**Kick-off: remote-controlled tracked slope mower**

Contractors, councils and fruit growers mow banks where nobody should walk behind a machine. We will build a radio-controlled mower on tracks for them, sold and serviced through our dealers. We expect to sell 300 a year. It is a middle-priced machine: cost matters, but a bargain that slides off a bank sells once.

**Work**
- Cut 550 mm wide, at any height from 30 to 130 mm, set from the handset.
- Work on banks of 35 degrees, across, up and down, and climb them at 2 km/h or more.
- Run for an hour on one filling.
- Obey the handset at 100 m.

**Size**
- Pass a 1.1 m gate and fit a 1.2 m trailer bay, aerial included.
- Pass under branches 550 mm above the ground. The aerial may fold.
- Weigh no more than 160 kg ready to work, so that a small trailer and soft turf can take it.

**Given**
- The engine is the 196 cc vertical-shaft petrol unit that our dealers already service: 4 kW at 3,200 rpm, three M8 holes on a 203 mm circle, a 25 mm shaft.
- Track drives and deck lift run on 24 V, to suit the dealers' chargers and test gear.

**Safety**
- No turning part of the cutter may stand below its guard, and stones must not fly out at the tail.
- A stop button on the machine, or a lost radio link, must halt tracks, lift and cutter. The blades must be at rest within 7 s.
- The machine must hold itself on the bank when power fails.

**Conditions and service**
- It lives in wet grass, dust, mud and sun, and meets hidden stones.
- Dealers must be able to change blades, tracks and other wearing parts with hand tools.

Processes and suppliers are open.

---

**What a 35 degree bank asks**

I size for the full 160 kg. With an assumed rolling resistance of 0.1, climbing takes 160 × 9.81 × (sin 35° + 0.1 cos 35°) = 1,029 N, or 515 N a track. Across the bank, 900 N pushes the machine sideways off its wheels. The worst wheel load I take is the whole weight, 1.57 kN, on one wheel.

**Keeping it low and on its tracks**

1. *The deck hangs between the tracks.* A deck ahead of them would take about 600 mm of the 1,200 mm allowed. The tracks would then touch the ground over some 440 mm, and the machine would tip backwards with its centre of gravity above 220 / tan 35° = 310 mm. With the deck between them, the end wheels stand 703 mm apart and that limit rises to about 500 mm for a central load. Sideways it is 387 / tan 35° = 553 mm. The body's top is at 466 mm. The price is that the tracks flatten grass on both sides before it is cut, so passes must overlap.

2. *The sprocket sits high at the rear, 281 mm up.* A 110 mm motor in line with a ground-level axle 82 mm up would clear the ground by only 27 mm. Raised, the lowest tooth is 191 mm up. Ten teeth at 50 mm pitch move the track 0.5 m a turn.

3. *Spur gears and a brake, not a worm.* The pitch radius is 79.6 mm, so the climb needs 515 × 0.0796 = 41 N m. A 350 W, 3,000 rpm motor gives 1.11 N m; through 39.7:1 at 93% that is 41 N m at 76 rpm, or 2.3 km/h. A worm at 55% would give 24 N m. Spur gears do not lock, so each motor has a spring-applied brake with a hand release. Peak torque is 82 N m.

4. *Every idler and roller is held on both sides.* Each beam is a folded 4 mm angle with a second web welded in, 82 mm wide overall. The 15 mm axles span 74 mm between webs; 1.57 kN in the middle gives 29 N m and 88 MPa. Nylon wheels run on two sealed 6202 bearings each, between the track's guide horns. Two M8 rods push the front axle forward to set the tension.

**Cutting and lifting**

5. *The engine rides on the deck and turns the blades directly.* An engine on the frame would need a belt that follows 130 mm of deck travel. Riding, it makes the lifted mass about 43 kg, and at full height it clears the top strip by 12 mm.

6. *Four equal arms, 182 mm long, keep the deck level.* Two 1,500 N actuators turn a 20 mm rock shaft, and tie bars carry the motion to the rear arms. The actuators' shortest lever is 77 mm, so they give 230 N m against 422 N × 0.182 m = 77 N m. Their screws lock themselves. If one rear corner jams on the ground, a tie bar can see 230 / 0.042 = 5.5 kN; as a pinned 24 × 6 mm strut 352 mm long it buckles at 7.2 kN. The crank pushes 7 mm beside its middle, though, and that bending takes it past yield before 5.5 kN; it must be thicker.

7. *Two swinging blades on an 8 mm carrier.* A rigid bar would pass a stone's blow straight to the crankshaft. At 3,200 rpm, a blade of 0.13 kg at 233 mm pulls 3.4 kN. The bush's spigot takes this in a reamed seat, at 52 MPa in shear; the screw only clamps.

8. *Guards reach below the whole cutter.* The deck's wall ends 14 mm below the cutting plane. The rim is shallow at the nose, so a baffle behind it reaches 6 mm below that plane. Clippings leave by an opening in the rear of the wall. Its upper edge is 24 mm above the cutting plane, and a slit rubber curtain alone would let a foot through to the blades. So a folded 3 mm steel guard, as deep as the wall, stands behind the opening under the deck plate. It turns the clippings down through a gap of 131 cm², against the opening's 118 cm². Behind it come a steel plate and the curtain, which hangs to 15 mm from the ground.

**Petrol and current on a slope**

9. *The tank's floor falls at 37 degrees to a central sump.* A flat tank of the same 3.1 litres would leave a central pick-up dry with about a third of the petrol still in it. A pulse pump draws the petrol to the engine.

10. *A belt-driven 900 W generator feeds two 12 V, 12 Ah batteries.* Both drives at rated load draw about 820 W, at an assumed 85% efficiency; the batteries carry the peaks. At full output the generator takes at least 2.7 N m of the engine's 11.9, so a full climb leaves less for thick grass.

11. *One stop circuit.* The button breaks supply and return of every coil. The contactor opens, the track brakes close, the lift stops, the ignition is earthed and the shorted generator brakes the blades through the belt. A lost radio link does the same.

12. *Electrics stand in a box at the tail*, behind a panel on a foam seal, with a filtered fan and floor drains. Cables leave through three glands. Those to the deck hang in loops; the 12 mm generator cable gets the widest one.

**Making 300 a year**

- Frame, deck, links and tank: laser-cut sheet and plate, folded or rolled where needed, and mostly welded in jigs. Shapes need only straight bends and plain rolled arcs.
- Cross members: sawn tube and bar.
- Wheels: turned from cast nylon discs; 1,200 of each size do not call for a mould.
- Axles, pins, hubs and spacers: turned, mostly zinc plated.
- Rear panel and vent mesh: turret punched.
- Curtain: cut with a steel-rule die.
- Hand-met edges: brushed to 0.5 mm or tumbled, then coated.
- Bought: engine, generator, tracks, gear motors, actuators, batteries, drivers, radio and lamps.

**Assembly and service**

1. Weld and coat the frame; fit glands, drivers, board and fan.
2. Fit wheels, tensioners, gear motors and sprockets.
3. Fit actuators, rock shaft, rear cranks and tie bars.
4. Lever the tracks on with the front wheels run back, then tension them.
5. Build deck, engine, generator and cutter as one unit; raise it from below on four pins.
6. Fit curtain, tank, batteries, panel and hood.

For a new belt, take off the blade carrier and the hatch cover below the deck, and slide the generator in its slots.

**Check against the brief**

- Cut 550 mm: met. Height 30 to 130 mm: met, 20 to 150 mm.
- Climb at 2 km/h: not shown; the sum gives 2.3 km/h straight up, with no torque to spare at 160 kg. Losses must be measured, and a stronger motor fitted if they exceed those assumed. Turning on the bank uses peak torque. That and grip on wet grass are to be tested.
- Standing on 35 degrees: met sideways; up and down depends on weighing the axles. The engine's lubrication at that angle is to be tested.
- One hour: about 1.4 h at 4 kW until the tank is empty, at an assumed 0.4 kg/kWh; a little less on a bank, where some petrol stays behind. To be tested.
- Radio at 100 m: to be tested.
- Gate: met, 910 mm over the tension eyes. Bay: met, about 1,040 mm with the aerial, 1,143 mm with it folded back. Branches: met, 466 mm over the body and 489 mm over the folded aerial's knuckle.
- Mass: estimated at 141 kg dry, 143 kg with petrol; the 160 kg limit isn't proved until it is weighed.
- Given engine and 24 V: met, 203 mm circle, 25 mm shaft.
- Guards: not assured; the hub bolt's head, the lowest part of the cutter, is only 1.4 mm above the baffle's lower edge. Welding can warp that away, so the baffle must be deeper. The rear guard reaches 9.4 mm below that head, and stops a foot from behind 50 mm short of the blades' tips. A foot pushed in under the deck's edge at the upper cutting heights, thrown stones, and clogging by wet clippings: to be tested.
- Stop circuit: wired as described, but the board's own circuit must still be designed. Holding on the bank by the brakes, and blades at rest in 7 s: to be tested. Each brake needs 450 × 0.0796 / 39.7 = 0.9 N m at the motor, and must still be given a rating.
- Hand-tool service: drawn with screws, nuts and clips; still to be tried.
- Wet, dust, mud and sun: open. The box's louvres and left-hand slots are unfiltered and need filter pads that still let the fan's air out, then a dust and spray test.
- Cost: not costed; due before release.

Weak spots to mend: the deck has no float or skids, so it can scalp a ridge; it needs either. The front wheel has only 7.8 mm of forward travel left for track wear, so its slot must grow. The tension eyes reach about 200 MPa, of 235 at yield, if the axle clamp slips at peak torque; they must be thicker.

design.py (build123d, millimetres) builds the pieces and their assembly, and ends with product, the parts list, where each made piece names the folder of its shop programs. Its other words: bodies: what moves as one, the first standing still; joins: how the copies of a body hold; joints: a tree, each at 0 in the pose drawn; stops: copies that meet at the end of a range; loops: pins that close a linkage; couples: gears, screws, belts and cables; rolls: how it runs on the floor; cables: drawn only; order: each copy with the way it comes from, and how far; show: about six seconds of the product at work; along: threaded on before the wire is fixed; yearly: how many are made in a year; spec: the ratings, loads, sizes and flows of such a product; drives: what moves each axis; tools: tool points with their payload. Part 1 of 4:

FILE: design.py
"""Remote-controlled tracked slope mower: 550 mm cut, 196 cc engine, 24 V track drives and deck lift."""

import math

from build123d import *


SIDES = (1, -1)  # left, right; the nose faces -y
UP = (Align.CENTER, Align.CENTER, Align.MIN)
DOWN = (Align.CENTER, Align.CENTER, Align.MAX)
X, Y, Z = Vector(1, 0, 0), Vector(0, 1, 0), Vector(0, 0, 1)


def polar(r, degrees, about=(0, 0)):
    return about[0] + r * math.cos(math.radians(degrees)), about[1] + r * math.sin(math.radians(degrees))


# Stock
PLATE = 4  # side plates, beams, engine stand
THICK = 6  # gussets, cranks, rails
SHEET = 2  # rear box
SKIN = 1.5  # hood, rear panel
EDGE_R = 0.5  # cut edges that a hand meets are brushed round on the flat blank
TUBE_W, TUBE_H, TUBE_WALL, TUBE_VENT = 30, 20, 2, 5
CLEAR = {4: 4.5, 5: 5.5, 6: 6.6, 8: 9, 10: 11}  # clearance holes
CLINCH = {5: (6.4, 8.7, 2), 6: (8.7, 11, 4)}  # clinch nuts: shank, body, height

# Body; places on the side plates are (y, z)
HALF = 310  # outer face of a side plate
INNER = HALF - PLATE
TOP = 466
NOSE_Y, NOSE_Z = -412, 223
REAR_Y = 484
ROOF_END_Y, SHOULDER_Z = 424, 390  # the slope at the rear
SILL_Z, CHIN_Z = 98, 202  # lower edges
SILL_Y, FLARE_R = (-252, 444), 45
TAIL = ((REAR_Y, 232), (SILL_Y[1], 185))
FRONT_WINDOW = [(-385, 335), (-385, 271), (-364, 268), (-355, 245), (-149, 247), (-149, 416)]
FRONT_WINDOW_ARCH = (-292, 381)
MOTOR_WINDOW = [(-42, 383), (-42, 422), (-14, 430), (203, 430), (205, 385), (228, 348), (205, 318), (104, 288)]
MOTOR_WINDOW_ARCH = (22, 361)
LINK_WINDOW = [(-47, 338), (-47, 252), (82, 252)]
LINK_WINDOW_ARCH = (25, 311)
TANK_WINDOW = [(245, 429), (247, 390), (262, 360), (319, 360), (319, 429)]
TIE_DOWN, TIE_DOWN_D = (-349, 219), 12
PLATE_SLOT = (-131, 318)
VENT_AT, VENT_SLOTS, VENT_R = (430, 374), 16, (17, 33)
GUSSET_Y, GUSSET_H, GUSSET_W, GUSSET_FOOT = (-236, 69, 324), 131, 13, 52
NOSE_TUBE = (-375, 238)
BAY_Y = -99  # front edge of the top strip
STRIP_W, STRIP_T, STRIP_HOLES, STRIP_HOLE = 30, 8, (-160, 0, 160), 8
REAR_TUBE, REAR_TUBE_AT = (60, 40, 3), (350, 140)  # ties the side plates together behind the deck
TAIL_PLATE_Y = REAR_TUBE_AT[0] + REAR_TUBE[0] / 2
CURTAIN_W, CURTAIN_T, CURTAIN_Z, CURTAIN_SLIT = 600, 5, (15, 118), (6, 65)
CURTAIN_SLITS, CURTAIN_SCREWS = (-180, -60, 60, 180), [(x, 108) for x in (-280, -140, 0, 140, 280)]
CURTAIN_STRIP = (20, 3)

# Hood; vents are (x, distance down the arc from the crown)
HOOD_R, CROWN_Y = 600, -75
HOOD_CENTRE = (CROWN_Y, TOP - HOOD_R)
HOOD_ANGLES = (2.4, 33)  # rolled from, to
HOOD_W, HOOD_LIP = 2 * INNER - 1, 18
BROW = polar(HOOD_R, 90 + HOOD_ANGLES[1], HOOD_CENTRE)
BROW_Z = BROW[1] - (BROW[0] - NOSE_Y) * math.tan(math.radians(HOOD_ANGLES[1]))
RIB_W, RIB_END = 20, 3
RIB_FOOT = (15, 25)  # narrower over this height, to clear the nose tube's weld
PEG_D, PEG_L, PEG_PLAY = 8, 12, 0.6  # the hood hangs on four pegs until it is screwed
PEGS = [polar(HOOD_R - 17, 90 + a, HOOD_CENTRE) for a in (10, 31)]
SCREW_INSET = 11
HOOD_SCREWS = [(NOSE_Y + SCREW_INSET, z) for z in (250, 345)] + [polar(HOOD_R - SCREW_INSET, 90 + a, HOOD_CENTRE) for a in (28.8, 16.8, 4.9)]
ARCH_VENT = (116, 331, 295)  # half width, base, apex
MID_VENT = (95, 172, 203)
SIDE_VENT_X = (119, 187)
SIDE_VENT_ROWS = ((172, 203), (128, 150), (85, 107))
BIG_VENT = (230, 297, 165, 266)  # rear edge, front edge, where the corner is cut off
MESH_T, MESH_HOLE, MESH_PITCH = 1, 5, 7
MESH_ROLLOVER = 0.2  # punched from the outside, so the holes' edges are drawn in there and the burr lies inside
MESH_W, MESH_SPAN = 420, (55, 343)
MESH_FIELDS = [(0, 324, 33, 2), (0, 310, 27, 2), (0, 299.5, 17, 1), (0, 187.5, 27, 5)] + [
    (side * 153, s, 10, rows) for side in SIDES for s, rows in ((263.5, 10), (187.5, 5), (139, 3), (96, 3))]  # middle, columns, rows
LAMP_X, LAMP_Z, LAMP_W, LAMP_H, LAMP_DEEP, LAMP_STUDS = 166, 295, 98, 62, 26, 60

# Tracks: 120 x 50 x 40
TRACK_X, TRACK_W, TRACK_PITCH, LINKS = 387, 120, 50, 40
CARCASS, CORD, LUG_H, HORN_H = 9, 6, 15, 20  # the cords lie CORD outside the running face
TRACK_T = CARCASS + LUG_H
SHOULDER_W, SHOULDER_DROP = 18, 8  # the lugs fall away toward the edges
HORN_X, OPENING = 21, (16, 27)
LUG = [(6, -6), (6, 11), (15, 12), (17, 19), (31, 19), (34, 9), (38, 7), (44, 10), (59, 10), (59, -7), (50, -8), (46, -20), (31, -20), (28, -10), (21, -6)]
TEETH, SPROCKET_T, TIP_R = 10, 12, 90
ROOT_R = TEETH * TRACK_PITCH / 2 / math.pi - CORD
SPROCKET = (272, 281)
KIDNEY_R, KIDNEY_W, KIDNEY_ARC, KIDNEY_AT = 44, 24, 52, 100
HUB_D, HUB_L, HUB_SPIGOT = 42, 20, 34
IDLER_D, ROLLER_D, WHEEL_W, WHEEL_DISH, WHEEL_RIM, WHEEL_EDGE = 116, 110, 30, 1.5, 11, 3
IDLER_Z, ROLLER_Z = TRACK_T + IDLER_D / 2, TRACK_T + ROLLER_D / 2
FRONT_IDLER_Y = -354.2
WHEELS = [(FRONT_IDLER_Y, IDLER_Z), (-72, ROLLER_Z), (111, ROLLER_Z), (349, IDLER_Z)]
BEARING_6202 = (15, 35, 11)
BEARING_SEAT, BEARING_SHOULDER = 34.9, 30  # pressed in, and trapped between the shoulder and the side spacer
WHEEL_HUB = WHEEL_W - 2 * WHEEL_DISH

# Track beams
BEAM_W, BEAM_TOP, BEAM_LOW = 82, 112, 54
BEAM_OUT, BEAM_IN = TRACK_X + BEAM_W / 2, TRACK_X - BEAM_W / 2
WEB_Y, FLANGE_Y, SHELF_END_Y = (-386, 375), (-297, 345), 410
WHEEL_SLOT_W, ROLLER_SLOT_L, FRONT_NOTCH_Y, REAR_NOTCH_Y = 36, 104, -250, 284
AXLE_D, AXLE_L, AXLE_HOLE, AXLE_THREAD = 14.98, BEAM_W - 1, 15.3, 18
TENSION_SLOT, TENSION_TRAVEL = (-362, -242), 35
ARROW_Y = (-176, 211)
SPACER_D, SPACER_BORE = 20, 15.2
SIDE_SPACER_L = (BEAM_W - 2 * PLATE - WHEEL_HUB) / 2  # the inner web is welded 0.4 wider, on a gauge, and stands here as the axle screws draw it in
MID_SPACER_L = WHEEL_HUB - 2 * BEARING_6202[2]
LUG_Y, LUG_OUT, LUG_HIGH = -192, 26, 36
EYE_R, EYE_L, EYE_OUT, ROD_OUT, ROD_L = 16, 40, 27, 14, 150

# Gear motors: two spur stages, 80/11 and 60/11
MOTOR_ANGLE = 135
STAGES = ((1.5, 11, 80), (2, 11, 60))  # module, pinion, wheel
LAY_AT = STAGES[1][0] * sum(STAGES[1][1:]) / 2
MOTOR_AT = LAY_AT + STAGES[0][0] * sum(STAGES[0][1:]) / 2
MOTOR = polar(MOTOR_AT, MOTOR_ANGLE, SPROCKET)
CASE_R, CASE_DEEP, CASE_FRONT, CASE_BACK, CASE_STEP = 66, 50, 13, 6, 26
SNOUT_D, SNOUT_L, CASE_BOLT_R = 66, 50, 48
MOTOR_D, MOTOR_BORE, MOTOR_L, CAP_L, BRAKE_L, FINS = 110, 94, 88, 18, 30, 28
MOTOR_GLAND_R = 66
OUT_D, OUT_KEY, OUT_KEYWAY = 20, (6, 6, 25), 12.8  # DIN 6885
HUB_X = TRACK_X - SPROCKET_T / 2 - HUB_L
OUT_BEARING_Z, LAY_BEARING_Z = (-6, 25), (-CASE_DEEP + 1, -CASE_FRONT)
MOTOR_BEARING_Z = (-CASE_DEEP - 8, -CASE_DEEP - MOTOR_L - 10)

# Deck lift
PIVOT, REAR_PIVOT = (-302, 228), (50, 228)
ARM_L, ARM_ANGLE = 182, 7.85
CRANK_R, CRANK_ANGLE, CRANK_EYE_R, TIE_R = 83, 103.2, 105, 50
ARM_END, CRANK_END, TIE_END = polar(ARM_L, ARM_ANGLE), polar(CRANK_R, CRANK_ANGLE), (0, TIE_R)
PIVOT_GAP = REAR_PIVOT[0] - PIVOT[0]
RAIL_X, ARM_X, TIE_X, CRANK_X, OUTER_X, ACTUATOR_X = 213, 220, 260, 267, HALF + 2.5, 286
PIN_D, PIN_HOLE, PIN_HEAD, PIN_HEAD_H, CLIP_D, CLIP_GROOVE, PIN_TIP = 9.9, 10.1, 16, 3, 8, 1.05, 2.5
PIN_BOSS_D, PIN_BOSS_L = 20, 14  # holds the crank pin square against the actuator's push
LINK_GRIP = 2 * THICK + 2.2
CRANK_GRIP = OUTER_X + THICK - CRANK_X + PIN_BOSS_L + 1
BUSH = (16, 22, 16, 28, 3)  # flanged sintered bush: bore, outside, length, flange, its thickness
BUSH_PRESS, JOURNAL_D = 0.04, 15.95
END_PLAY, SHAFT_PLAY = 0.3, 1  # at each end: between turned faces, and across the welded frame
BOSS_D, BOSS_L, BOSS_SPIGOT = 38, 10, 28
SHAFT_D, SHAFT_THREAD = 20, 20
SHAFT_HALF = INNER - BOSS_L - BUSH[4] - SHAFT_PLAY
SLEEVE_D, SLEEVE_BORE, SLEEVE_SEAT = 15.92, 10.2, 10  # each journal is seated in a bore of the shaft
SLEEVE_L = OUTER_X - SHAFT_HALF + SLEEVE_SEAT
PAD_L, PAD_H, PAD_X = 120, 38, INNER - THICK  # a doubler, welded all round, spreads the stub axle's moment into the side plate
BELL_D, BELL_X, BELL_L = 32, 216, 74
COLLAR_D, COLLAR_L = 30, PAD_X - BELL_X - BELL_L - BUSH[4] - END_PLAY
STUB_L = COLLAR_L + BELL_L + 2 * (BUSH[4] + END_PLAY)
STUB_THREADS = (18, 18)
POST = (-107, 316)
POST_D, POST_L, POST_SPIGOT, ROD_D = 22, INNER - ACTUATOR_X - 10.3, 14, 20
POST_GRIP = ROD_D + 0.8
ACTUATOR_SHUT, STROKE, ACTUATOR_TUBE = 168, 60, 32
CRANK_PIN = (PIVOT[0] + CRANK_END[0], PIVOT[1] + CRANK_END[1])
ACTUATOR_L = math.dist(POST, CRANK_PIN)

# Deck and cutter
DECK_R, DECK_T, DECK_TOP, DECK_STRAIGHT = 297, 3, 159, 95
RIM_H, WALL_H, RIM_ANGLES = 22, 50, (54, 67)  # the rim is shallow to the first angle from the nose, and as deep as the wall from the second
DISCHARGE_ANGLE, DISCHARGE_H = 30, 38  # to each side of the tail
GUARD_HALF, GUARD_BACK = 165, 325  # outside of the guard behind that opening: half its width, and its distance from the blades' axis; the rear link pins pass beside it
BAFFLE_R, BAFFLE_H, BAFFLE_ANGLE, BAFFLE_END = 290, 42, 70, 61  # guards the cutter behind the shallow rim
BLADE_Y, CUT, CUT_Z = -20, 550, 120
HATCH_W, COVER_W, COVER_HOLE = 124, 160, 80  # the hatch lays both pulleys open, for changing the belt and trying its tension
RAIL_H, EAR_R, RAIL_Y = 28, 14, (-260, 165)
RAIL_DIP = (57, 16, 40)  # under the bell crank's hub: its place, the height that is left, its radius
EARS = [(p[0] + ARM_END[0], p[1] + ARM_END[1]) for p in (PIVOT, REAR_PIVOT)]
STAND_H, STAND_HALF, STAND_FOOT, STAND_Y = 30, 116, 30, (-125, 262)
STAND_TOP = DECK_TOP + STAND_H
STAND_BOLTS = [(side * 133, y) for side in SIDES for y in (-100, 50, 230)]
ENGINE_BOLTS = [polar(203 / 2, a) for a in (30, 150, 270)]  # vertical-shaft engine foot, 203 mm circle
CRANK_D, CRANK_KEY, CRANK_SHOULDER, CRANK_STUB, ENGINE_SPIGOT = 25, (8, 7, 25), 8, 54, 60
CRANK_KEYWAY = 15.8  # DIN 6885
BELT_W, BELT_H, BELT_BACK, BELT_FLANK = 13, 8, 3.3, 17  # A section, in the 34 degree groove of ISO 4183
PULLEYS, BELT_CENTRES, PULLEY_W, GROOVE_DEEP = (90, 71), 203.3, 20, 12
BELT_Z = STAND_TOP - CRANK_SHOULDER - PULLEY_W / 2
COVER_SCREWS = [(side * x, y) for side in SIDES for x, y in ((51, -51), (72, BELT_CENTRES / 2), (51, BELT_CENTRES + 51))]  # off the blade screws' circle
GENERATOR_Y = BLADE_Y + BELT_CENTRES
GENERATOR_BOLTS, GENERATOR_HOLE = [(side * 68, y) for side in SIDES for y in (-30, 30)], 96
GENERATOR_TRAVEL = (-16, 12)  # to lay the belt on, and to tighten it
GENERATOR_GLAND = Plane((*polar(64, 225), 95), Z, (*polar(1, 225), 0))  # points forward and to the right, so that its cable comes round in one wide loop
FUEL_INLET = (97, -135, 55)
PUMP_Y, PUMP_IN_X, PUMP_OUT_Y = -5, 132, -50  # on the crankcase, level with the carburettor's inlet
STARTER, STARTER_RELAY, STARTER_RELAY_AT = polar(124, 150), (30, 40, 36), (-146, 62, 65)
STACK, STACK_H = (-200, 10), 235  # the exhaust blows upward from the open bay
ROPE_GUIDE = Plane((*polar(96, 110), 205), (*polar(1, 20), 0), (*polar(1, 110), 0.6))
BLADE_T, BLADE_W, BLADE_PIVOT, BLADE_EYE, BEVEL, LAND = 4, 56, 195, 20, 25, 0.4
WING_AT, WING_R, WING_ANGLE, WING_W = (30, 6), 10, 30, 18  # the trailing edge is turned up, to lift the grass and throw it
BLADE_SWING = [-149.5, 100.4]  # until the wing meets the carrier
BLADE_BUSH = (20, BLADE_T + 0.4, 32, 4)  # journal, its length, flange, its thickness
BUSH_SPIGOT, BUSH_SEAT = (13.93, 7.5), 14  # the spigot takes the blade's pull, the screw only clamps
BLADE_SINK = (10.5, 22.4)  # ISO 10642 M10
BLADE_NUT = (15, 11.4, 21.8, 1.5)  # DIN 6927 M10: across flats, height, flange, its edge
CARRIER_Z = CUT_Z + BLADE_BUSH[1]
CARRIER_T, CARRIER_R, CARRIER_END, CARRIER_THREAD = 8, 44, 20, 15
BLADE_HUB_Z = CARRIER_Z + CARRIER_T
BLADE_HUB_D, BLADE_SPIGOT, CARRIER_BOLT_R = 76, 38, 29
BLADE_HUB_H = STAND_TOP - CRANK_SHOULDER - BLADE_HUB_Z
CARRIER_BOLTS = [polar(CARRIER_BOLT_R, a) for a in (45, 135, 225, 315)]

# Rear box and what it holds; places on its wall and panel are (x, z)
BOX_Y, BOX_Z, BOX_KNEE_Y = (340, 478), 236, 419
SLOPE = math.degrees(math.atan2(TOP - SHOULDER_Z, REAR_Y - ROOF_END_Y))
BOX_SHOULDER_Z = TOP - (BOX_Y[1] - BOX_KNEE_Y) * math.tan(math.radians(SLOPE))
BOX_LIP, ROOF_LIP, JAMB_W = 26, 28, 18  # the frame of the opening: below, above, and at each side
DRAINS, DRAIN_D = [(side * 285, 455) for side in SIDES], 6  # (x, y)
RAIL_L = BOX_Y[0] - BAY_Y - STRIP_W
WALL_IN, FLOOR_IN = BOX_Y[0] + SHEET, BOX_Z + SHEET
SEAL_W, SEAL_T, SEAL_GAP = 15, 3, 2  # the panel's seal is squeezed by a third
PANEL_W, PANEL_IN = 609, BOX_Y[1] + SEAL_GAP
PANEL_SCREW_X, PANEL_SCREW_Z, PANEL_SCREW_DOWN = (PANEL_W - SEAL_W) / 2, 251, 16  # the top row's place is along the slope
PANEL_Z, PANEL_DOWN = PANEL_SCREW_Z - 11, PANEL_SCREW_DOWN - 11  # its lower and upper edge
PANEL_ROW = [k * PANEL_SCREW_X / 2 for k in range(-2, 3)]
JAMB_SCREWS = (312, 373)
PANEL_SCREWS = [(x, PANEL_SCREW_Z) for x in PANEL_ROW] + [(side * PANEL_SCREW_X, z) for side in SIDES for z in JAMB_SCREWS]
LOUVRE = (70, 10, 5)  # length, width, height
LOUVRES = [(x, 308 + 14 * k) for x in (100, 200) for k in range(5)]
CONTROL_D, CONTROL_HOLE = 22, 22.3
BUTTONS = [(x, 290) for x in (-110, -175, -240)]  # start, engine stop, power
PILOT, ROCKER, METER, CHARGE = (-110, 342), (-165, 342), (-230, 342), (-60, 290)
ROCKER_HOLE, METER_HOLE = (19.2, 12.9), (45.5, 26.5)
STOP_X, STOP_DOWN = -150, 60  # along the slope
STOP_WAY = Vector(0, *polar(1, 90 - SLOPE))
BATTERY = (151, 98, 95)
BATTERY_X, BATTERY_Y, POLES = (36.5, 187.5), 410, (62, 38, 6)
BATTERY_PLAY, TRAY_L, TRAY_H = 0.8, 280, 16
FOAM_W, FOAM_T, FOAM_GAP = 25, 6, 4  # the strap's lining is squeezed by a third
BATTERY_Z = FLOOR_IN + SHEET
STRAP_X, STRAP_W, STRAP_FOOT = sum(BATTERY_X) / 2, 30, 20
STRAP_HALF = (BATTERY_X[1] - BATTERY_X[0] + BATTERY[0]) / 2 + FOAM_GAP
STRAP_H = SHEET + BATTERY[2] + FOAM_GAP
STRAP_BOLT = STRAP_HALF + 12
DRIVER, REGULATOR, CONTACTOR, FUSE_BLOCK, SHUNT, RECEIVER = (130, 76, 40), (110, 76, 40), (44, 44, 40), (84, 26, 24), (44, 20, 14), (44, 30, 16)
DRIVERS, REGULATOR_AT, CONTACTOR_AT, FUSE_AT, SHUNT_AT, RECEIVER_AT = [(side * 150, 417) for side in SIDES], (0, 417), (-78, 318), (-98, 360), (-196, 360), (267, 440)
SOCKETS, SOCKET_H = (39, 13, -13, -39), 5  # on drivers and regulator: motor, plus, minus, signal
FUSE_TERMINALS, TERMINAL_X = (35, 21, 7, -7, -21, -35), 12  # battery, charging socket, starter, control, regulator, drives
LUG_R, LUG_T, LUG_REACH = 6, 3, 8  # each unit hangs by two lugs on pressed studs
UNIT_LUGS = {size: [(side * (size[0] / 2 + LUG_REACH), 0) for side in SIDES] for size in (DRIVER, REGULATOR, CONTACTOR, FUSE_BLOCK, SHUNT)} | {
    RECEIVER: [(side * 11, -RECEIVER[1] / 2 - LUG_REACH) for side in SIDES]}
UNIT_STUDS = [(x + dx, z + dz) for (x, z), size in zip((*DRIVERS, REGULATOR_AT, CONTACTOR_AT, FUSE_AT, SHUNT_AT, RECEIVER_AT), (DRIVER, *UNIT_LUGS)) for dx, dz in UNIT_LUGS[size]]
BOARD_AT, BOARD, BOARD_T, BOARD_HOLES, STANDOFF = (-201, 301), (170, 76), 1.6, (160, 64), 10
BOARD_SCREWS = [(BOARD_AT[0] + i * BOARD_HOLES[0] / 2, BOARD_AT[1] + j * BOARD_HOLES[1] / 2) for i in (-1, 0, 1) for j in (-1, 1)]
PLUGS = {"supply": (-67, 29), "left lift": (-52, 29), "right lift": (-38, 29), "left lamp": (-25, 29), "right lamp": (-14, 29), "receiver": (19, 29),
         "left driver": (40, 29), "right driver": (55, 29), "fan": (68, -30), "contactor": (-66, -30), "engine": (20, 17), "stop": (-42, -30),
         "regulator": (-18, -30), "panel": (22, -30)}  # on the board
GLANDS, GLAND_D = [(272, 386), (-272, 386), (-88, 266)], 32  # left loom, right loom, deck
GLAND_BORE, GLAND_SEAL, GLAND_SEAL_AT = 25, (28, 12), 26
LOOM_HOLES = ((-6, 0, 11), (3, -6, 5), (8, 0, 4))  # in the left gland's seal, as x, z, diameter: motor, lift, lamp
DECK_HOLES = ((0, 6, 12), (0, -6.3, 11), (-9.5, -1, 5))  # generator, starter, engine lead
FAN, FAN_DEEP, FILTER_T, FAN_SCREWS = 60, 25, 6, [(VENT_AT[0] + i * 25, VENT_AT[1] + j * 25) for i in (-1, 1) for j in (-1, 1)]
LOOM_AT, LOOM_ANGLE, LOOM_R, LOOM_ARC, LOOM_X = (55, 313), 149, 567, (6, 22.5), INNER - 4.5  # the loom runs between the windows, then under the hood's rib
CABLE_CLIPS = [(polar(s, LOOM_ANGLE, LOOM_AT), LOOM_ANGLE) for s in (0, 76)] + [(polar(LOOM_R, 90 + a, HOOD_CENTRE), 180 + a) for a in LOOM_ARC]
ANTENNA, ANTENNA_LEAN, ANTENNA_L = (271, 399), 41, 308

# Fuel tank, 3.1 litres. Its floor is steeper than any bank, so the petrol always stands in the sump
TANK_HALF, TANK_DEEP, TANK_Y, TANK_TOP = 220, 70, 297, 444
TANK_END_H, TANK_LANDING, TANK_SLOPE, SUMP_HALF = 41, 15, 37, 30
SUMP_DEEP = TANK_END_H + (TANK_HALF - TANK_LANDING - SUMP_HALF) * math.tan(math.radians(TANK_SLOPE))
TANK_FLOOR = [(side * x, -down) for side in SIDES for x, down in ((TANK_HALF, TANK_END_H), (TANK_HALF - TANK_LANDING, TANK_END_H), (SUMP_HALF, SUMP_DEEP))[::side]]
TANK_LAP = 3  # walls and ends stand out this far, for their fillet welds
TANK_END_Z, TANK_FLANGE, TANK_BOLT_OUT, TANK_BOLT_UP = TANK_TOP - TANK_END_H / 2 - 1.5, 26, 16, 13
TANK_BOLTS = [(side * (TANK_HALF + TANK_BOLT_OUT), TANK_END_Z + up * TANK_BOLT_UP) for side in SIDES for up in (-1, 1)]
NECK_X, NECK_D, NECK_BORE, NECK_H, NECK_THREAD = 170, 42, 34, 19, 9
NECK_SPIGOT, NECK_RELIEF, NECK_COLLAR = 38, 39.6, (44, 3)
OUTLET_X, OUTLET_DOWN, OUTLET_D, OUTLET_H = 90, 19, 20, 18  # high in the front wall, where a hand reaches the tap
OUTLET_SPIGOT, OUTLET_BORE, OUTLET_THREAD, OUTLET_SOCKET = 14, 8.8, 10, 5
DIP_D, DIP_SOCKET, DIP_WALL, DIP_R, DIP_GAP = 8, 8.1, 1, 20, 7  # the pick-up tube; its mouth stands off the sump's floor, over the sediment
DIP_FEED = TANK_DEEP / 2 - SHEET + OUTLET_SOCKET
DIP_FALL = (-OUTLET_X, OUTLET_DOWN + DIP_GAP - SUMP_DEEP)
VENT_D, VENT_H, VENT_SPIGOT, VENT_THREAD = 24, 7, 18, (13.157, 1.337)  # G1/4
PIPE_THREAD = (9.728, 0.907)  # G1/8
TAP_L, TAP_MALE, TAP_DEEP, TAP_FLATS, TAP_BORE, TAP_BALL, TAP_STEM, TAP_NECK, TAP_H, TAP_REACH = 39, 7, 7.5, 17, 6, 8.4, 5, 15.5, 25, 22
TAIL_L = 25


def arched(corners, through, radius):
    """A window: straight edges through the corners, closed by an arc."""
    with BuildSketch() as window:
        with BuildLine():
            Polyline(*corners)
            ThreePointArc(corners[-1], through, corners[0])
        make_face()
        fillet(window.vertices(), radius)
    return window.sketch


def lever(*eyes):
    """The outline drawn taut round eyes (centre, radius), which are given anticlockwise."""
    with BuildSketch() as outline:
        for centre, radius in eyes:
            with Locations(centre):
                Circle(radius)
        corners = []
        for (a, ra), (b, rb) in zip(eyes, eyes[1:] + eyes[:1]):
            normal = math.degrees(math.atan2(b[1] - a[1], b[0] - a[0]) - math.acos((ra - rb) / math.dist(a, b)))
            corners += [polar(ra, normal, a), polar(rb, normal, b)]
        Polygon(*corners, align=None)
    return outline.sketch


def folded(corners, t):
    """The section of a folded sheet about its middle line; the inside radius is one thickness."""
    with BuildSketch() as section:
        with BuildLine():
            FilletPolyline(*corners, radius=1.5 * t)
        trace(line_width=t)
    return section.sketch


def on_slope(down, out):
    """A place (y, z) down the rear box's slope from its knee, and out from its face."""
    return polar(out, 90 - SLOPE, polar(down, -SLOPE, (BOX_KNEE_Y, TOP)))


def box_back(out, down, z):
    """The rear box's profile at a distance out from its face: from a place on the slope, round the shoulder, down to z."""
    return [on_slope(down, out), (BOX_Y[1] + out, BOX_SHOULDER_Z + out * math.tan(math.radians(45 - SLOPE / 2))), (BOX_Y[1] + out, z)]


def drill(plane, places, d, depth):
    """Holes that go from a plane against its normal."""
    with Locations(plane):
        with Locations(*places):
            Cylinder(d / 2, depth, align=DOWN, mode=Mode.SUBTRACT)


def tapped(plane, places, d, pitch, depth):
    """Blind threads, with the tap drill three pitches deeper and its point."""
    core, deep = d - pitch + (0.05 if d == 8 else 0), depth + 3 * pitch
    drill(plane, places, d, depth)
    drill(plane, places, core, deep)
    with Locations(plane.offset(-deep)):
        with Locations(*places):
            Cone(0, core / 2, 0.18 * core, align=DOWN, mode=Mode.SUBTRACT)


def rims(part, radius):
    return part.edges().filter_by(GeomType.CIRCLE).filter_by(lambda e: abs(e.radius - radius) < 0.002)


def ends(edges):
    rows = edges.group_by(Axis.Z)
    return rows[0] + rows[-1]


def cut_edges(sheet, t):
    """Where a sheet's two faces meet its outline and its openings, without the round holes."""
    faces = {}
    for face in sheet.faces():
        for edge in face.edges():
            faces.setdefault(edge, []).append(face)
    return ShapeList(edge for edge, (a, *b) in faces.items()
                     if b and not edge.is_closed and abs(edge.length - t) > t / 10 and a.normal_at(edge @ 0.5).dot(b[0].normal_at(edge @ 0.5)) < 0.5)


def sleeve(d, bore, length, edge=0.5):
    with BuildPart() as part:
        Cylinder(d / 2, length, align=UP)
        Cylinder(bore / 2, length, align=UP, mode=Mode.SUBTRACT)
        if edge:
            chamfer(part.edges().filter_by(GeomType.CIRCLE), edge)
    return part.part


# Frame


def side_plate(with_fan, brushed):
    with BuildPart() as plate:
        with BuildSketch() as outline:
            with BuildLine():
                Polyline(BROW, (NOSE_Y, BROW_Z), (NOSE_Y, CHIN_Z), (SILL_Y[0], CHIN_Z), (SILL_Y[0], BEAM_TOP + FLARE_R))
                RadiusArc((SILL_Y[0], BEAM_TOP + FLARE_R), (FLANGE_Y[0], BEAM_TOP), FLARE_R)
                Polyline((FLANGE_Y[0], BEAM_TOP), (FLANGE_Y[0], SILL_Z), (SILL_Y[1], SILL_Z), TAIL[1], TAIL[0], (REAR_Y, SHOULDER_Z), (ROOF_END_Y, TOP), (CROWN_Y, TOP))
                RadiusArc(BROW, (CROWN_Y, TOP), HOOD_R)
            make_face()
            fillet(outline.vertices().filter_by_position(Axis.Y, CHIN_Z - 1, CHIN_Z + 1), 24)
            fillet(outline.vertices().filter_by_position(Axis.X, ROOF_END_Y - 1, REAR_Y + 1), 5)
            add([arched(FRONT_WINDOW, FRONT_WINDOW_ARCH, 5), arched(MOTOR_WINDOW, MOTOR_WINDOW_ARCH, 6), arched(LINK_WINDOW, LINK_WINDOW_ARCH, 4)], mode=Mode.SUBTRACT)
        extrude(amount=PLATE)
        with BuildSketch() as cuts:
            Polygon(*TANK_WINDOW, align=None)
            fillet(cuts.vertices(), 4)
            with Locations(PLATE_SLOT):
                SlotOverall(17, 6, rotation=90)
            with Locations(VENT_AT):
                with PolarLocations(0, VENT_SLOTS, 180 / VENT_SLOTS):
                    Polygon((VENT_R[0], -1.6), (VENT_R[1] - 2 * with_fan, -2.8), (VENT_R[1] - 2 * with_fan, 2.8), (VENT_R[0], 1.6), align=None)
        extrude(amount=PLATE, mode=Mode.SUBTRACT)
        face = Plane.XY.offset(PLATE)
        drill(face, HOOD_SCREWS, CLEAR[5], PLATE)
        drill(face, [TIE_DOWN], TIE_DOWN_D, PLATE)
        drill(face, [PIVOT], BOSS_SPIGOT + 0.3, PLATE)
        drill(face, [REAR_PIVOT], CLEAR[10], PLATE)
        drill(face, [POST], POST_SPIGOT + 0.2, PLATE)  # post and pegs are plug welded, and ground flush
        drill(face, PEGS, PEG_D + 0.2, PLATE)
        drill(face, [SPROCKET], SNOUT_D + 0.4, PLATE)
        drill(face, [polar(CASE_BOLT_R, a, SPROCKET) for a in range(0, 360, 90)], CLEAR[8], PLATE)
        if with_fan:
            drill(face, FAN_SCREWS, CLEAR[4], PLATE)
        if brushed:
            fillet(cut_edges(plate, PLATE), EDGE_R)
    return plate.part


def make_left_side_plate(brushed=True):
    return side_plate(False, brushed)


def make_right_side_plate(brushed=True):
    return side_plate(True, brushed)


def web_outline(top):
    """A beam's web with its axle holes; between the flange's ends it rises to top."""
    high = BEAM_TOP - 2 * PLATE - BEAM_LOW
    with BuildSketch() as web:
        with Locations((sum(WEB_Y) / 2, BEAM_LOW + high / 2)):
            SlotOverall(WEB_Y[1] - WEB_Y[0], high)
        with Locations((FLANGE_Y[0], BEAM_LOW)):
            Rectangle(FLANGE_Y[1] - FLANGE_Y[0], top - BEAM_LOW, align=Align.MIN)
        with Locations(*WHEELS[1:]):
            Circle(AXLE_HOLE / 2, mode=Mode.SUBTRACT)
        with Locations((sum(TENSION_SLOT) / 2, IDLER_Z)):
            SlotCenterToCenter(TENSION_SLOT[1] - TENSION_SLOT[0], AXLE_HOLE, mode=Mode.SUBTRACT)
    return web.sketch


def make_left_beam(brushed=True):
    bend_x, bend_z = BEAM_OUT - 2 * PLATE, BEAM_TOP - 2 * PLATE
    arrow = [(0, 0), (14, -6), (14, -2), (44, -2), (50, -8), (68, -8), (62, 0), (68, 8), (50, 8), (44, 2), (14, 2), (14, 6)]
    with BuildPart() as beam:
        with BuildSketch(Plane.YZ.offset(BEAM_OUT - PLATE)):
            add(web_outline(bend_z))
            with Locations(*[(y, IDLER_Z) for y in ARROW_Y]):
                Polygon(*arrow, align=None, mode=Mode.SUBTRACT)
        extrude(amount=PLATE)
        with BuildSketch(Plane.XZ.offset(-FLANGE_Y[1])):  # the bend
            with Locations((bend_x, bend_z)):
                Circle(2 * PLATE)
                Circle(PLATE, mode=Mode.SUBTRACT)
                Rectangle(2 * PLATE, 2 * PLATE, align=Align.MIN, mode=Mode.INTERSECT)
        extrude(amount=FLANGE_Y[1] - FLANGE_Y[0])
        with BuildSketch(Plane.XY.offset(BEAM_TOP - PLATE)):
            Polygon((HALF, FLANGE_Y[0]), (bend_x, FLANGE_Y[0]), (bend_x, FLANGE_Y[1]), (BEAM_IN - 4, FLANGE_Y[1]), (HALF, SHELF_END_Y), align=None)
            with Locations(*[(TRACK_X, y) for y, z in WHEELS[1:3]], (TRACK_X, FRONT_NOTCH_Y - ROLLER_SLOT_L / 2), (TRACK_X, REAR_NOTCH_Y + ROLLER_SLOT_L / 2)):
                RectangleRounded(WHEEL_SLOT_W, ROLLER_SLOT_L, 4, mode=Mode.SUBTRACT)
        extrude(amount=PLATE)
        if brushed:  # the web, and the flange between its weld and the bend, whose short ends are drawn square
            edges = cut_edges(beam, PLATE)
            fillet(edges.filter_by_position(Axis.Z, 0, bend_z + 0.1) + edges.filter_by_position(Axis.X, HALF + 1, TRACK_X + WHEEL_SLOT_W / 2 + 1), EDGE_R)
    return beam.part


def make_right_beam(brushed=True):
    with BuildPart() as beam:
        add(mirror(make_left_beam(brushed), Plane.YZ, mode=Mode.PRIVATE))
    return beam.part


def make_beam_web():
    with BuildPart() as web:
        extrude(web_outline(BEAM_TOP - PLATE), PLATE)
    return web.part


def make_gusset():
    with BuildPart() as gusset:
        with BuildSketch() as outline:
            Polygon((0, 0), (GUSSET_FOOT, 0), (GUSSET_FOOT, 5), (GUSSET_W, 5), (GUSSET_W, GUSSET_H - 8), (GUSSET_W - 8, GUSSET_H), (0, GUSSET_H), align=None)
            fillet(outline.vertices().sort_by_distance((GUSSET_W, 5, 0))[0], GUSSET_FOOT - GUSSET_W - 2)
        extrude(amount=THICK)
    return gusset.part


def make_tension_lug():
    with BuildPart() as lug:
        with BuildSketch() as outline:
            Polygon((0, -LUG_HIGH / 2), (LUG_OUT, -12), (LUG_OUT, 12), (0, LUG_HIGH / 2), align=None)
            fillet(outline.vertices().group_by(Axis.X)[-1], 5)
            with Locations((ROD_OUT, 0)):
                Circle(CLEAR[8] / 2, mode=Mode.SUBTRACT)
        extrude(amount=THICK)
    return lug.part


def frame_tube(w, h, wall, length):
    with BuildPart() as tube:
        with BuildSketch(Plane.YZ):
            RectangleRounded(w, h, 2 * wall)
            RectangleRounded(w - 2 * wall, h - 2 * wall, wall, mode=Mode.SUBTRACT)
        extrude(amount=length / 2, both=True)
        drill(Plane.XY.offset(wall - h / 2), [(0, 0)], TUBE_VENT, wall)  # vent for welding and coating
    return tube.part


def make_cross_tube():
    return frame_tube(TUBE_W, TUBE_H, TUBE_WALL, 2 * INNER)


def make_top_rail():
    return frame_tube(TUBE_W, TUBE_H, TUBE_WALL, RAIL_L)


def make_rear_tube():
    return frame_tube(*REAR_TUBE, 2 * INNER)


def make_top_strip():
    with BuildPart() as strip:
        Box(2 * INNER, STRIP_W, STRIP_T)
        drill(Plane.XY.offset(STRIP_T / 2), [(x, 0) for x in STRIP_HOLES], STRIP_HOLE, STRIP_T)
    return strip.part


def make_hood_peg():
    with BuildPart() as peg:
        Cylinder(PEG_D / 2, PEG_L)
    return peg.part


def guard_plate(width, low, high, t, hole, brushed=False):
    """A plate across the tail with the curtain's row of holes; its y is the height."""
    with BuildPart() as plate:
        with Locations((0, (low + high) / 2)):
            Box(width, high - low, t, align=UP)
        drill(Plane.XY.offset(t), CURTAIN_SCREWS, hole, t)
        if brushed:
            fillet(cut_edges(plate, t), EDGE_R)
    return plate.part


def make_tail_plate(brushed=True):
    return guard_plate(2 * INNER, SILL_Z, BOX_Z, SHEET, CLINCH[5][0], brushed)


def make_curtain_strip(brushed=True):
    return guard_plate(CURTAIN_W, CURTAIN_Z[1] - CURTAIN_STRIP[0], CURTAIN_Z[1], CURTAIN_STRIP[1], CLEAR[5], brushed)


def make_curtain():
    with BuildPart() as curtain:
        add(guard_plate(CURTAIN_W, *CURTAIN_Z, CURTAIN_T, CLEAR[5]))
        with BuildSketch():
            with Locations(*[(x, CURTAIN_Z[0]) for x in CURTAIN_SLITS]):
                SlotOverall(2 * CURTAIN_SLIT[1], CURTAIN_SLIT[0], rotation=90)
        extrude(amount=CURTAIN_T, mode=Mode.SUBTRACT)
    return curtain.part


def make_box_roof():
    half = SHEET / 2
    middle = [(BOX_Y[0] + half, FLOOR_IN), (BOX_Y[0] + half, TOP - half), (BOX_KNEE_Y - half * math.tan(math.radians(SLOPE / 2)), TOP - half), on_slope(ROOF_LIP, -half)]
    wall = Plane.XZ.offset(-BOX_Y[0])
    with BuildPart() as roof:
        extrude(Plane.YZ * folded(middle, SHEET), INNER, both=True)
        drill(wall, UNIT_STUDS, 4, SHEET)
        drill(wall, BOARD_SCREWS, 4.2, SHEET)
        drill(wall, GLANDS, GLAND_D + 0.3, SHEET)
        drill(wall, TANK_BOLTS, CLINCH[6][0], SHEET)
        drill(Plane.XY.offset(TOP), [ANTENNA], 10.5, SHEET)
        drill(Plane((0, *on_slope(PANEL_SCREW_DOWN, 0)), X, STOP_WAY), [(x, 0) for x in PANEL_ROW], CLINCH[5][0], SHEET)
    return roof.part


def make_box_floor():
    half = SHEET / 2
    with BuildPart() as floor:
        extrude(Plane.YZ * folded([(BOX_Y[0] - 4, BOX_Z + half), (BOX_Y[1] - half, BOX_Z + half), (BOX_Y[1] - half, BOX_Z + BOX_LIP)], SHEET), INNER, both=True)
        drill(Plane.XY.offset(FLOOR_IN), [(STRAP_X + side * STRAP_BOLT, BATTERY_Y) for side in SIDES], CLEAR[5], SHEET)
        drill(Plane.XY.offset(FLOOR_IN), DRAINS, DRAIN_D, SHEET)
        drill(Plane.XZ.offset(SHEET - BOX_Y[1]), [(x, PANEL_SCREW_Z) for x in PANEL_ROW], CLINCH[5][0], SHEET)
    return floor.part


def make_box_jamb():
    with BuildPart() as jamb:
        extrude(Plane.YZ * folded(box_back(-SHEET / 2, ROOF_LIP, BOX_Z + BOX_LIP), SHEET), JAMB_W / 2, both=True)
        drill(Plane.XZ.offset(SHEET - BOX_Y[1]), [(0, z) for z in JAMB_SCREWS], CLINCH[5][0], SHEET)
    return jamb.part


def panel_sheet(width, t, out, down, z):
    """A sheet that follows the rear panel, seen from behind: x runs against the machine's x, y is its height, and z = 0 is the panel's inside."""
    with BuildPart() as sheet:
        extrude(Plane.YZ * folded([(z, y - PANEL_IN) for y, z in box_back(out, down, z)], t), width / 2, both=True)
    return sheet.part


def panel_slope(down):
    """The panel's outside at a place down the slope."""
    y, z = on_slope(down, SEAL_GAP + SKIN)
    return Plane((0, z, y - PANEL_IN), X, (0, STOP_WAY.Z, STOP_WAY.Y))


def from_behind(places):
    return [(-x, z) for x, z in places]


def make_rear_panel():
    long, wide, high = LOUVRE
    with BuildPart() as hood:  # the room under one louvre, moved out by a sheet's thickness for its outside
        with BuildSketch(Plane.YZ):
            Polygon((-wide / 2, 0), (wide / 2, 0), (-wide / 2, high), align=None)
        extrude(amount=long / 2, both=True)
        with BuildSketch(Plane.XZ):
            Trapezoid(long, high, 45, align=(Align.CENTER, Align.MIN))
        extrude(amount=wide, both=True, mode=Mode.INTERSECT)
    with BuildPart() as panel:
        add(panel_sheet(PANEL_W, SKIN, SEAL_GAP + SKIN / 2, PANEL_DOWN, PANEL_Z))
        fillet(cut_edges(panel, SKIN), EDGE_R)
        with Locations(*[(x, z, SKIN) for x, z in from_behind(LOUVRES)]):
            add(hood.part)
        with Locations(*from_behind(LOUVRES)):
            add(hood.part, mode=Mode.SUBTRACT)
        fillet(panel.edges().filter_by(Axis.X).filter_by_position(Axis.Z, high - 0.1, high + SKIN + 0.1), EDGE_R)  # the louvres' lips
        face = Plane.XY.offset(SKIN)
        drill(face, from_behind(PANEL_SCREWS), CLEAR[5], SKIN)
        drill(face, from_behind(BUTTONS + [PILOT, CHARGE]), CONTROL_HOLE, SKIN)
        drill(panel_slope(PANEL_SCREW_DOWN), [(x, 0) for x in PANEL_ROW], CLEAR[5], SKIN)
        drill(panel_slope(STOP_DOWN), from_behind([(STOP_X, 0)]), CONTROL_HOLE, SKIN)
        for place, size in ((ROCKER, ROCKER_HOLE), (METER, METER_HOLE)):
            with Locations(*from_behind([place])):
                Box(*size, SKIN, align=UP, mode=Mode.SUBTRACT)
    return panel.part


def make_battery_tray():
    half, lip = SHEET / 2, BATTERY[1] / 2 + BATTERY_PLAY + SHEET / 2
    with BuildPart() as tray:
        extrude(Plane.YZ * folded([(-lip, TRAY_H), (-lip, half), (lip, half), (lip, TRAY_H)], SHEET), TRAY_L / 2, both=True)
    return tray.part


def make_battery_strap():
    half, foot = SHEET / 2, STRAP_HALF + STRAP_FOOT
    side = [(foot, half), (STRAP_HALF + half, half), (STRAP_HALF + half, STRAP_H + half)]
    with BuildPart() as strap:
        extrude(Plane.XZ * folded(side + [(-x, z) for x, z in side[::-1]], SHEET), STRAP_W / 2, both=True)
        drill(Plane.XY.offset(SHEET), [(side * STRAP_BOLT, 0) for side in SIDES], CLINCH[5][0], SHEET)
    return strap.part


# Hood


def on_hood(s, radius=HOOD_R):
    """The plane that touches the hood at s down its arc; its y runs up the hood."""
    angle = 90 + math.degrees(s / HOOD_R)
    return Plane((0, *polar(radius, angle, HOOD_CENTRE)), X, (0, *polar(1, angle)))


def hood_line(depth, *tail):
    """The hood's profile at a depth under its outside, from the bottom of the nose to the brow, where the arc begins."""
    brow = polar(HOOD_R - depth, 90 + HOOD_ANGLES[1], HOOD_CENTRE)
    return [*tail, (NOSE_Y + depth, BROW_Z - depth * math.tan(math.radians(45 - HOOD_ANGLES[1] / 2))), brow]


def make_hood(brushed=True):
    half = SKIN / 2
    line = hood_line(half, (NOSE_Y + HOOD_LIP, NOSE_Z + half), (NOSE_Y + half, NOSE_Z + half))
    x0, x1 = SIDE_VENT_X
    vents = [(MID_VENT[1:], [(-MID_VENT[0], MID_VENT[1]), (MID_VENT[0], MID_VENT[1]), (MID_VENT[0] - 6, MID_VENT[2]), (6 - MID_VENT[0], MID_VENT[2])])]
    for side in SIDES:
        vents += [((a, b), [(side * x, s) for x, s in ((x0, a), (x1, a), (x1 - 3, b), (x0 - 2, b))]) for a, b in SIDE_VENT_ROWS]
        a, b, cut_x, cut_s = BIG_VENT
        vents.append(((a, b), [(side * x, s) for x, s in ((x0, a), (x1, a), (x1, cut_s), (cut_x, b), (x0 - 2, b))]))
    with BuildPart() as hood:
        with BuildSketch(Plane.YZ):
            with BuildLine():
                FilletPolyline(*line, radius=1.5 * SKIN)
                RadiusArc(line[-1], polar(HOOD_R - half, 90 + HOOD_ANGLES[0], HOOD_CENTRE), HOOD_R - half)
            trace(line_width=SKIN)
        extrude(amount=HOOD_W / 2, both=True)
        for span, corners in vents:
            middle = sum(span) / 2
            with BuildSketch(on_hood(middle)) as vent:
                with BuildLine():
                    FilletPolyline(*[(x, middle - s) for x, s in corners], radius=7, close=True)
                make_face()
            extrude(amount=5, both=True, mode=Mode.SUBTRACT)
        wide, base, apex = ARCH_VENT
        rise = (base - apex) / 2
        extrude(on_hood(base - rise) * arched([(-wide - 8, -rise), (wide + 8, -rise)], (0, rise), 3), 5, both=True, mode=Mode.SUBTRACT)
        nose = Plane.XZ.offset(-NOSE_Y)
        drill(nose, [(side * LAMP_X + k * LAMP_STUDS / 2, LAMP_Z) for side in SIDES for k in SIDES], CLEAR[5], SKIN)
        drill(nose, [(side * LAMP_X, LAMP_Z) for side in SIDES], 11, SKIN)
        if brushed:
            fillet(cut_edges(hood, SKIN), EDGE_R)
    return hood.part


def make_hood_rib():
    """Tacked to the hood in a jig, flush with its edge."""
    low, (foot_w, foot_h) = NOSE_Z + 8, RIB_FOOT
    front = NOSE_Y + SKIN
    outer = hood_line(SKIN, (front, low))
    inner = hood_line(SKIN + RIB_W, (front + foot_w, low), (front + foot_w, low + foot_h), (front + RIB_W, low + foot_h + 10))
    tips = [polar(r, 90 + RIB_END, HOOD_CENTRE) for r in (HOOD_R - SKIN, HOOD_R - SKIN - RIB_W)]
    with BuildPart() as rib:
        with BuildSketch() as outline:
            with BuildLine():
                Polyline(*outer[::-1], *inner[:-1])
                RadiusArc(inner[-2], tips[1], HOOD_R - SKIN - RIB_W)
                Line(*tips)
                RadiusArc(outer[-1], tips[0], HOOD_R - SKIN)
            make_face()
            fillet(outline.vertices().sort_by_distance((*outer[1], 0))[0], 4)
            with Locations(*HOOD_SCREWS):
                Circle(5 / 2, mode=Mode.SUBTRACT)  # M5
            with Locations(*[(y, z - RIB_W / 2 - PEG_PLAY / 3) for y, z in PEGS]):
                SlotCenterToCenter(RIB_W, PEG_D + PEG_PLAY, rotation=90, mode=Mode.SUBTRACT)
        extrude(amount=THICK)
    return rib.part


def make_vent_mesh():
    radius = HOOD_R - SKIN
    first, last = (90 + math.degrees(s / HOOD_R) for s in MESH_SPAN)
    holes = [on_hood(s + (j - (rows - 1) / 2) * MESH_PITCH, radius).location * Pos(x + (i - (columns - 1) / 2) * MESH_PITCH, 0)
             for x, s, columns, rows in MESH_FIELDS for i in range(columns) for j in range(rows)]
    with BuildPart() as hole:
        with Locations((0, 0, -MESH_ROLLOVER)):
            Box(MESH_HOLE + 4 * MESH_ROLLOVER, MESH_HOLE + 4 * MESH_ROLLOVER, MESH_T, align=UP)
        chamfer(hole.edges().group_by(Axis.Z)[0], 2 * MESH_ROLLOVER)
        Box(MESH_HOLE, MESH_HOLE, 2 * MESH_T, align=DOWN)
    with BuildPart() as mesh:
        with BuildSketch(Plane.YZ):
            with BuildLine():
                CenterArc(HOOD_CENTRE, radius - MESH_T / 2, first, last - first)
            trace(line_width=MESH_T)
        extrude(amount=MESH_W / 2, both=True)
        with Locations(*holes):
            add(hole.part, mode=Mode.SUBTRACT)
    return mesh.part


# Running gear


def wheel(d):
    with BuildPart() as part:
        Cylinder(d / 2, WHEEL_W)
        fillet(part.edges().filter_by(GeomType.CIRCLE), WHEEL_EDGE)
        Cylinder(BEARING_SHOULDER / 2, WHEEL_W, mode=Mode.SUBTRACT)
        with Locations(Plane.XY.offset(WHEEL_W / 2), Plane.YX.offset(WHEEL_W / 2)):
            Cone(d / 2 - WHEEL_RIM - WHEEL_DISH, d / 2 - WHEEL_RIM, WHEEL_DISH, align=DOWN, mode=Mode.SUBTRACT)
            Cylinder(BEARING_SEAT / 2, WHEEL_DISH + BEARING_6202[2], align=DOWN, mode=Mode.SUBTRACT)
        chamfer(ends(rims(part, BEARING_SEAT / 2)), 0.5)
    return part.part


def make_idler():
    return wheel(IDLER_D)


def make_roller():
    return wheel(ROLLER_D)


def make_axle():
    with BuildPart() as axle:
        Cylinder(AXLE_D / 2, AXLE_L)
        chamfer(axle.edges().filter_by(GeomType.CIRCLE), 0.5)
        for end in (Plane.XY, Plane.YX):
            tapped(end.offset(AXLE_L / 2), [(0, 0)], 8, 1.25, AXLE_THREAD)
    return axle.part


def make_side_spacer():
    return sleeve(SPACER_D, SPACER_BORE, SIDE_SPACER_L, 0.3)


def make_bearing_spacer():
    return sleeve(SPACER_D, SPACER_BORE, MID_SPACER_L, 0.3)

def make_tension_eye():
    """The eye lies on z = 0 about the axle; its flange stands up at x = EYE_L."""
    half = PLATE / 2
    with BuildPart() as eye:
        extrude(Plane.XZ * folded([(-EYE_R, half), (EYE_L - half, half), (EYE_L - half, EYE_OUT)], PLATE), EYE_R, both=True)
        with BuildSketch():
            Circle(EYE_R)
            Rectangle(EYE_L, 24, align=(Align.MIN, Align.CENTER))
            Circle(8.4 / 2, mode=Mode.SUBTRACT)
        extrude(amount=EYE_OUT, mode=Mode.INTERSECT)
        drill(Plane.YZ.offset(EYE_L), [(0, ROD_OUT)], 8, PLATE)  # M8
    return eye.part


def make_sprocket():
    with BuildPart() as sprocket:
        with BuildSketch() as outline:
            Circle(ROOT_R)
            with PolarLocations(0, TEETH, -90):
                Polygon((ROOT_R - 4, -11.5), (TIP_R, -6), (TIP_R, 6), (ROOT_R - 4, 11.5), align=None)
            fillet(outline.vertices(), 3)
            for k in range(3):
                with BuildLine(mode=Mode.PRIVATE) as kidney:
                    CenterArc((0, 0), KIDNEY_R, KIDNEY_AT + 120 * k - KIDNEY_ARC / 2, KIDNEY_ARC)
                SlotArc(kidney.edge(), KIDNEY_W, mode=Mode.SUBTRACT)
            Circle(HUB_SPIGOT / 2 + 0.1, mode=Mode.SUBTRACT)
        extrude(amount=SPROCKET_T)
    return sprocket.part


def make_sprocket_hub():
    with BuildPart() as hub:
        Cylinder(HUB_D / 2, HUB_L, align=UP)
        Cylinder(HUB_SPIGOT / 2, HUB_L + SPROCKET_T, align=UP)
        Cylinder(OUT_D / 2, HUB_L + SPROCKET_T, align=UP, mode=Mode.SUBTRACT)
        chamfer(ends(hub.edges().filter_by(GeomType.CIRCLE)), 0.5)
        Box(OUT_KEYWAY, OUT_KEY[0], HUB_L + SPROCKET_T, align=(Align.MIN, Align.CENTER, Align.MIN), mode=Mode.SUBTRACT)
    return hub.part


# Deck lift


def link(outline, *holes, t=THICK, brushed=False):
    with BuildPart() as part:
        with BuildSketch():
            add(outline)
            for place, d in holes:
                with Locations(place):
                    Circle(d / 2, mode=Mode.SUBTRACT)
        extrude(amount=t)
        if brushed:
            fillet(cut_edges(part, t), EDGE_R)
    return part.part


def make_front_arm():
    return link(lever(((0, 0), 20), (ARM_END, 13)), ((0, 0), SHAFT_D + 0.2), (ARM_END, PIN_HOLE))


def make_rear_arm():
    return link(lever(((0, 0), 24), (ARM_END, 13)), ((0, 0), BELL_D + 0.2), (ARM_END, PIN_HOLE))


def make_inner_crank():
    return link(lever(((0, 0), 19), (TIE_END, 13), (CRANK_END, 13)), ((0, 0), SHAFT_D + 0.2), (TIE_END, PIN_HOLE), (CRANK_END, PIN_HOLE))


def make_pin_boss():
    return sleeve(PIN_BOSS_D, PIN_HOLE, PIN_BOSS_L)


def make_rear_crank():
    return link(lever(((0, 0), 24), (TIE_END, 12)), ((0, 0), BELL_D + 0.2), (TIE_END, PIN_HOLE))


def make_outer_crank():
    """Follows the crank pin; the inner crank turns the shaft."""
    eye, ear = polar(CRANK_EYE_R, CRANK_ANGLE), (1, 55)
    with BuildSketch() as outline:
        add(lever(((0, 0), 15), (eye, 13)))
        add(lever(((0, 15), 8), (ear, 10), (polar(60, CRANK_ANGLE), 8)))
    return link(outline.sketch, ((0, 0), 10.3), (CRANK_END, PIN_HOLE), (eye, 12), (ear, 6.5))


def make_tie_bar():
    return link(lever(((0, 0), 12), ((PIVOT_GAP, 0), 12)), ((0, 0), PIN_HOLE), ((PIVOT_GAP, 0), PIN_HOLE))


def make_rock_shaft():
    with BuildPart() as shaft:
        Cylinder(SHAFT_D / 2, 2 * SHAFT_HALF)
        for end in (Plane.XY, Plane.YX):
            drill(end.offset(SHAFT_HALF), [(0, 0)], BUSH[0], SLEEVE_SEAT)
            tapped(end.offset(SHAFT_HALF - SLEEVE_SEAT), [(0, 0)], 10, 1.5, SHAFT_THREAD)
        chamfer(ends(rims(shaft, BUSH[0] / 2)), 0.5)
    return shaft.part


def make_pivot_sleeve():
    return sleeve(SLEEVE_D, SLEEVE_BORE, SLEEVE_L, 0.3)


def make_pivot_boss():
    with BuildPart() as boss:
        Cylinder(BOSS_D / 2, BOSS_L, align=UP)
        Cylinder(BOSS_SPIGOT / 2, BOSS_L + PLATE, align=UP)
        Cylinder(BUSH[1] / 2, BOSS_L + PLATE, align=UP, mode=Mode.SUBTRACT)
        chamfer(ends(boss.edges().filter_by(GeomType.CIRCLE)), 0.5)
    return boss.part


def make_pivot_pad():
    with BuildPart() as pad:
        with BuildSketch():
            SlotOverall(PAD_L, PAD_H)
            Circle(CLEAR[10] / 2, mode=Mode.SUBTRACT)
        extrude(amount=THICK)
    return pad.part


def make_bell_crank_hub():
    return sleeve(BELL_D, BUSH[1], BELL_L)


def make_stub_axle():
    with BuildPart() as stub:
        Cylinder(COLLAR_D / 2, COLLAR_L, align=UP)
        Cylinder(JOURNAL_D / 2, STUB_L, align=UP)
        chamfer(ends(stub.edges().filter_by(GeomType.CIRCLE)), 0.5)
        tapped(Plane.YX, [(0, 0)], 10, 1.5, STUB_THREADS[0])
        tapped(Plane.XY.offset(STUB_L), [(0, 0)], 8, 1.25, STUB_THREADS[1])
    return stub.part


def clip_pin(grip, head_d=PIN_HEAD, head_h=PIN_HEAD_H):
    """A headed pin with a groove for an E-clip, DIN 6799 8."""
    with BuildPart() as pin:
        Cylinder(head_d / 2, head_h, align=UP)
        Cylinder(PIN_D / 2, grip + CLIP_GROOVE + PIN_TIP, align=DOWN)
        chamfer(ends(pin.edges().filter_by(GeomType.CIRCLE)), 0.5)
        with BuildSketch(Plane.XY.offset(-grip)):
            Circle(PIN_D)
            Circle(CLIP_D / 2, mode=Mode.SUBTRACT)
        extrude(amount=-CLIP_GROOVE, mode=Mode.SUBTRACT)
    return pin.part


def make_link_pin():
    return clip_pin(LINK_GRIP)


def make_crank_pin():
    return clip_pin(CRANK_GRIP)


def make_actuator_post():
    with BuildPart() as post:
        add(clip_pin(POST_GRIP, POST_D, POST_L))
        with Locations((0, 0, POST_L)):
            Cylinder(POST_SPIGOT / 2, PLATE, align=UP)
        chamfer(post.edges().group_by(Axis.Z)[-1], 0.5)
    return post.part


# Deck and cutter; their origin is on the blade's axis


def make_deck_plate(brushed=True):
    with BuildPart() as plate:
        with BuildSketch():
            with Locations((0, -DECK_STRAIGHT / 2)):
                SlotCenterToCenter(DECK_STRAIGHT, 2 * DECK_R, rotation=90)
            RectangleRounded(2 * GUARD_HALF, GUARD_BACK, 2 * DECK_T, align=(Align.CENTER, Align.MIN))  # covers the rear guard
            with Locations((0, BELT_CENTRES / 2)):
                SlotCenterToCenter(BELT_CENTRES, HATCH_W, rotation=90, mode=Mode.SUBTRACT)
        extrude(amount=DECK_T)
        drill(Plane.XY.offset(DECK_T), STAND_BOLTS, CLEAR[8], DECK_T)
        drill(Plane.XY.offset(DECK_T), COVER_SCREWS, CLINCH[5][0], DECK_T)
        if brushed:
            fillet(cut_edges(plate, DECK_T).group_by(Axis.Z)[-1], EDGE_R)  # rim and wall are welded under its edge
    return plate.part


def make_belt_cover():
    return link(lever(((0, 0), COVER_W / 2), ((0, BELT_CENTRES), COVER_W / 2)), ((0, 0), COVER_HOLE), *[(place, CLEAR[5]) for place in COVER_SCREWS], t=SHEET)


def deck_band(outside, angle, end, height):
    """A rolled strip that stands on z = 0: an arc to each side of +y, and a straight end after it."""
    r = outside - DECK_T / 2
    with BuildPart() as band:
        with BuildSketch():
            with BuildLine():
                CenterArc((0, 0), r, 90 - angle, 2 * angle)
                for side in SIDES:
                    PolarLine(polar(r, 90 + side * angle), end, 90 + side * (angle + 90))
            trace(line_width=DECK_T)
        extrude(amount=height)
    return band.part


def lower_edges(band, height):
    """A band's free edges; its top and its ends are welded."""
    return [edge for edge in cut_edges(band, DECK_T) if edge.center().Z < height - 1 and abs(edge.length - height) > 1]


def make_deck_rim(brushed=True):
    """The front half, with its nose toward +y."""
    shallow, deep = RIM_ANGLES
    step, ramp = WALL_H - RIM_H, DECK_R * math.sin(math.radians(deep - shallow) / 2)
    with BuildPart() as rim:
        add(deck_band(DECK_R, 90, DECK_STRAIGHT / 2, WALL_H))
        Cylinder(DECK_R + 1, step, 2 * shallow - 1, rotation=(0, 0, 90.5 - shallow), align=None, mode=Mode.SUBTRACT)  # the ramps' cuts overlap its ends
        for side in SIDES:
            angle = 90 + side * (shallow + deep) / 2
            with BuildSketch(Plane((*polar(DECK_R, angle), 0), (*polar(1, angle + 90), 0), (*polar(1, angle), 0))):
                Polygon(*[(side * x, z) for x, z in ((-ramp - 5, 0), (ramp, 0), (-ramp, step), (-ramp - 5, step))][::side], align=None)
            extrude(amount=10, both=True, mode=Mode.SUBTRACT)
        if brushed:
            fillet(lower_edges(rim, WALL_H), EDGE_R)
    return rim.part


def make_deck_wall(brushed=True):
    """The rear half, with the opening that the clippings leave by."""
    with BuildPart() as wall:
        add(deck_band(DECK_R, 90, DECK_STRAIGHT / 2, WALL_H))
        Cylinder(DECK_R + 1, DISCHARGE_H, 2 * DISCHARGE_ANGLE, rotation=(0, 0, 90 - DISCHARGE_ANGLE), align=None, mode=Mode.SUBTRACT)
        if brushed:
            fillet(lower_edges(wall, WALL_H), EDGE_R)
    return wall.part


def make_deck_baffle(brushed=True):
    with BuildPart() as baffle:
        add(deck_band(BAFFLE_R, BAFFLE_ANGLE, BAFFLE_END, BAFFLE_H))
        if brushed:
            fillet(lower_edges(baffle, BAFFLE_H), EDGE_R)
    return baffle.part
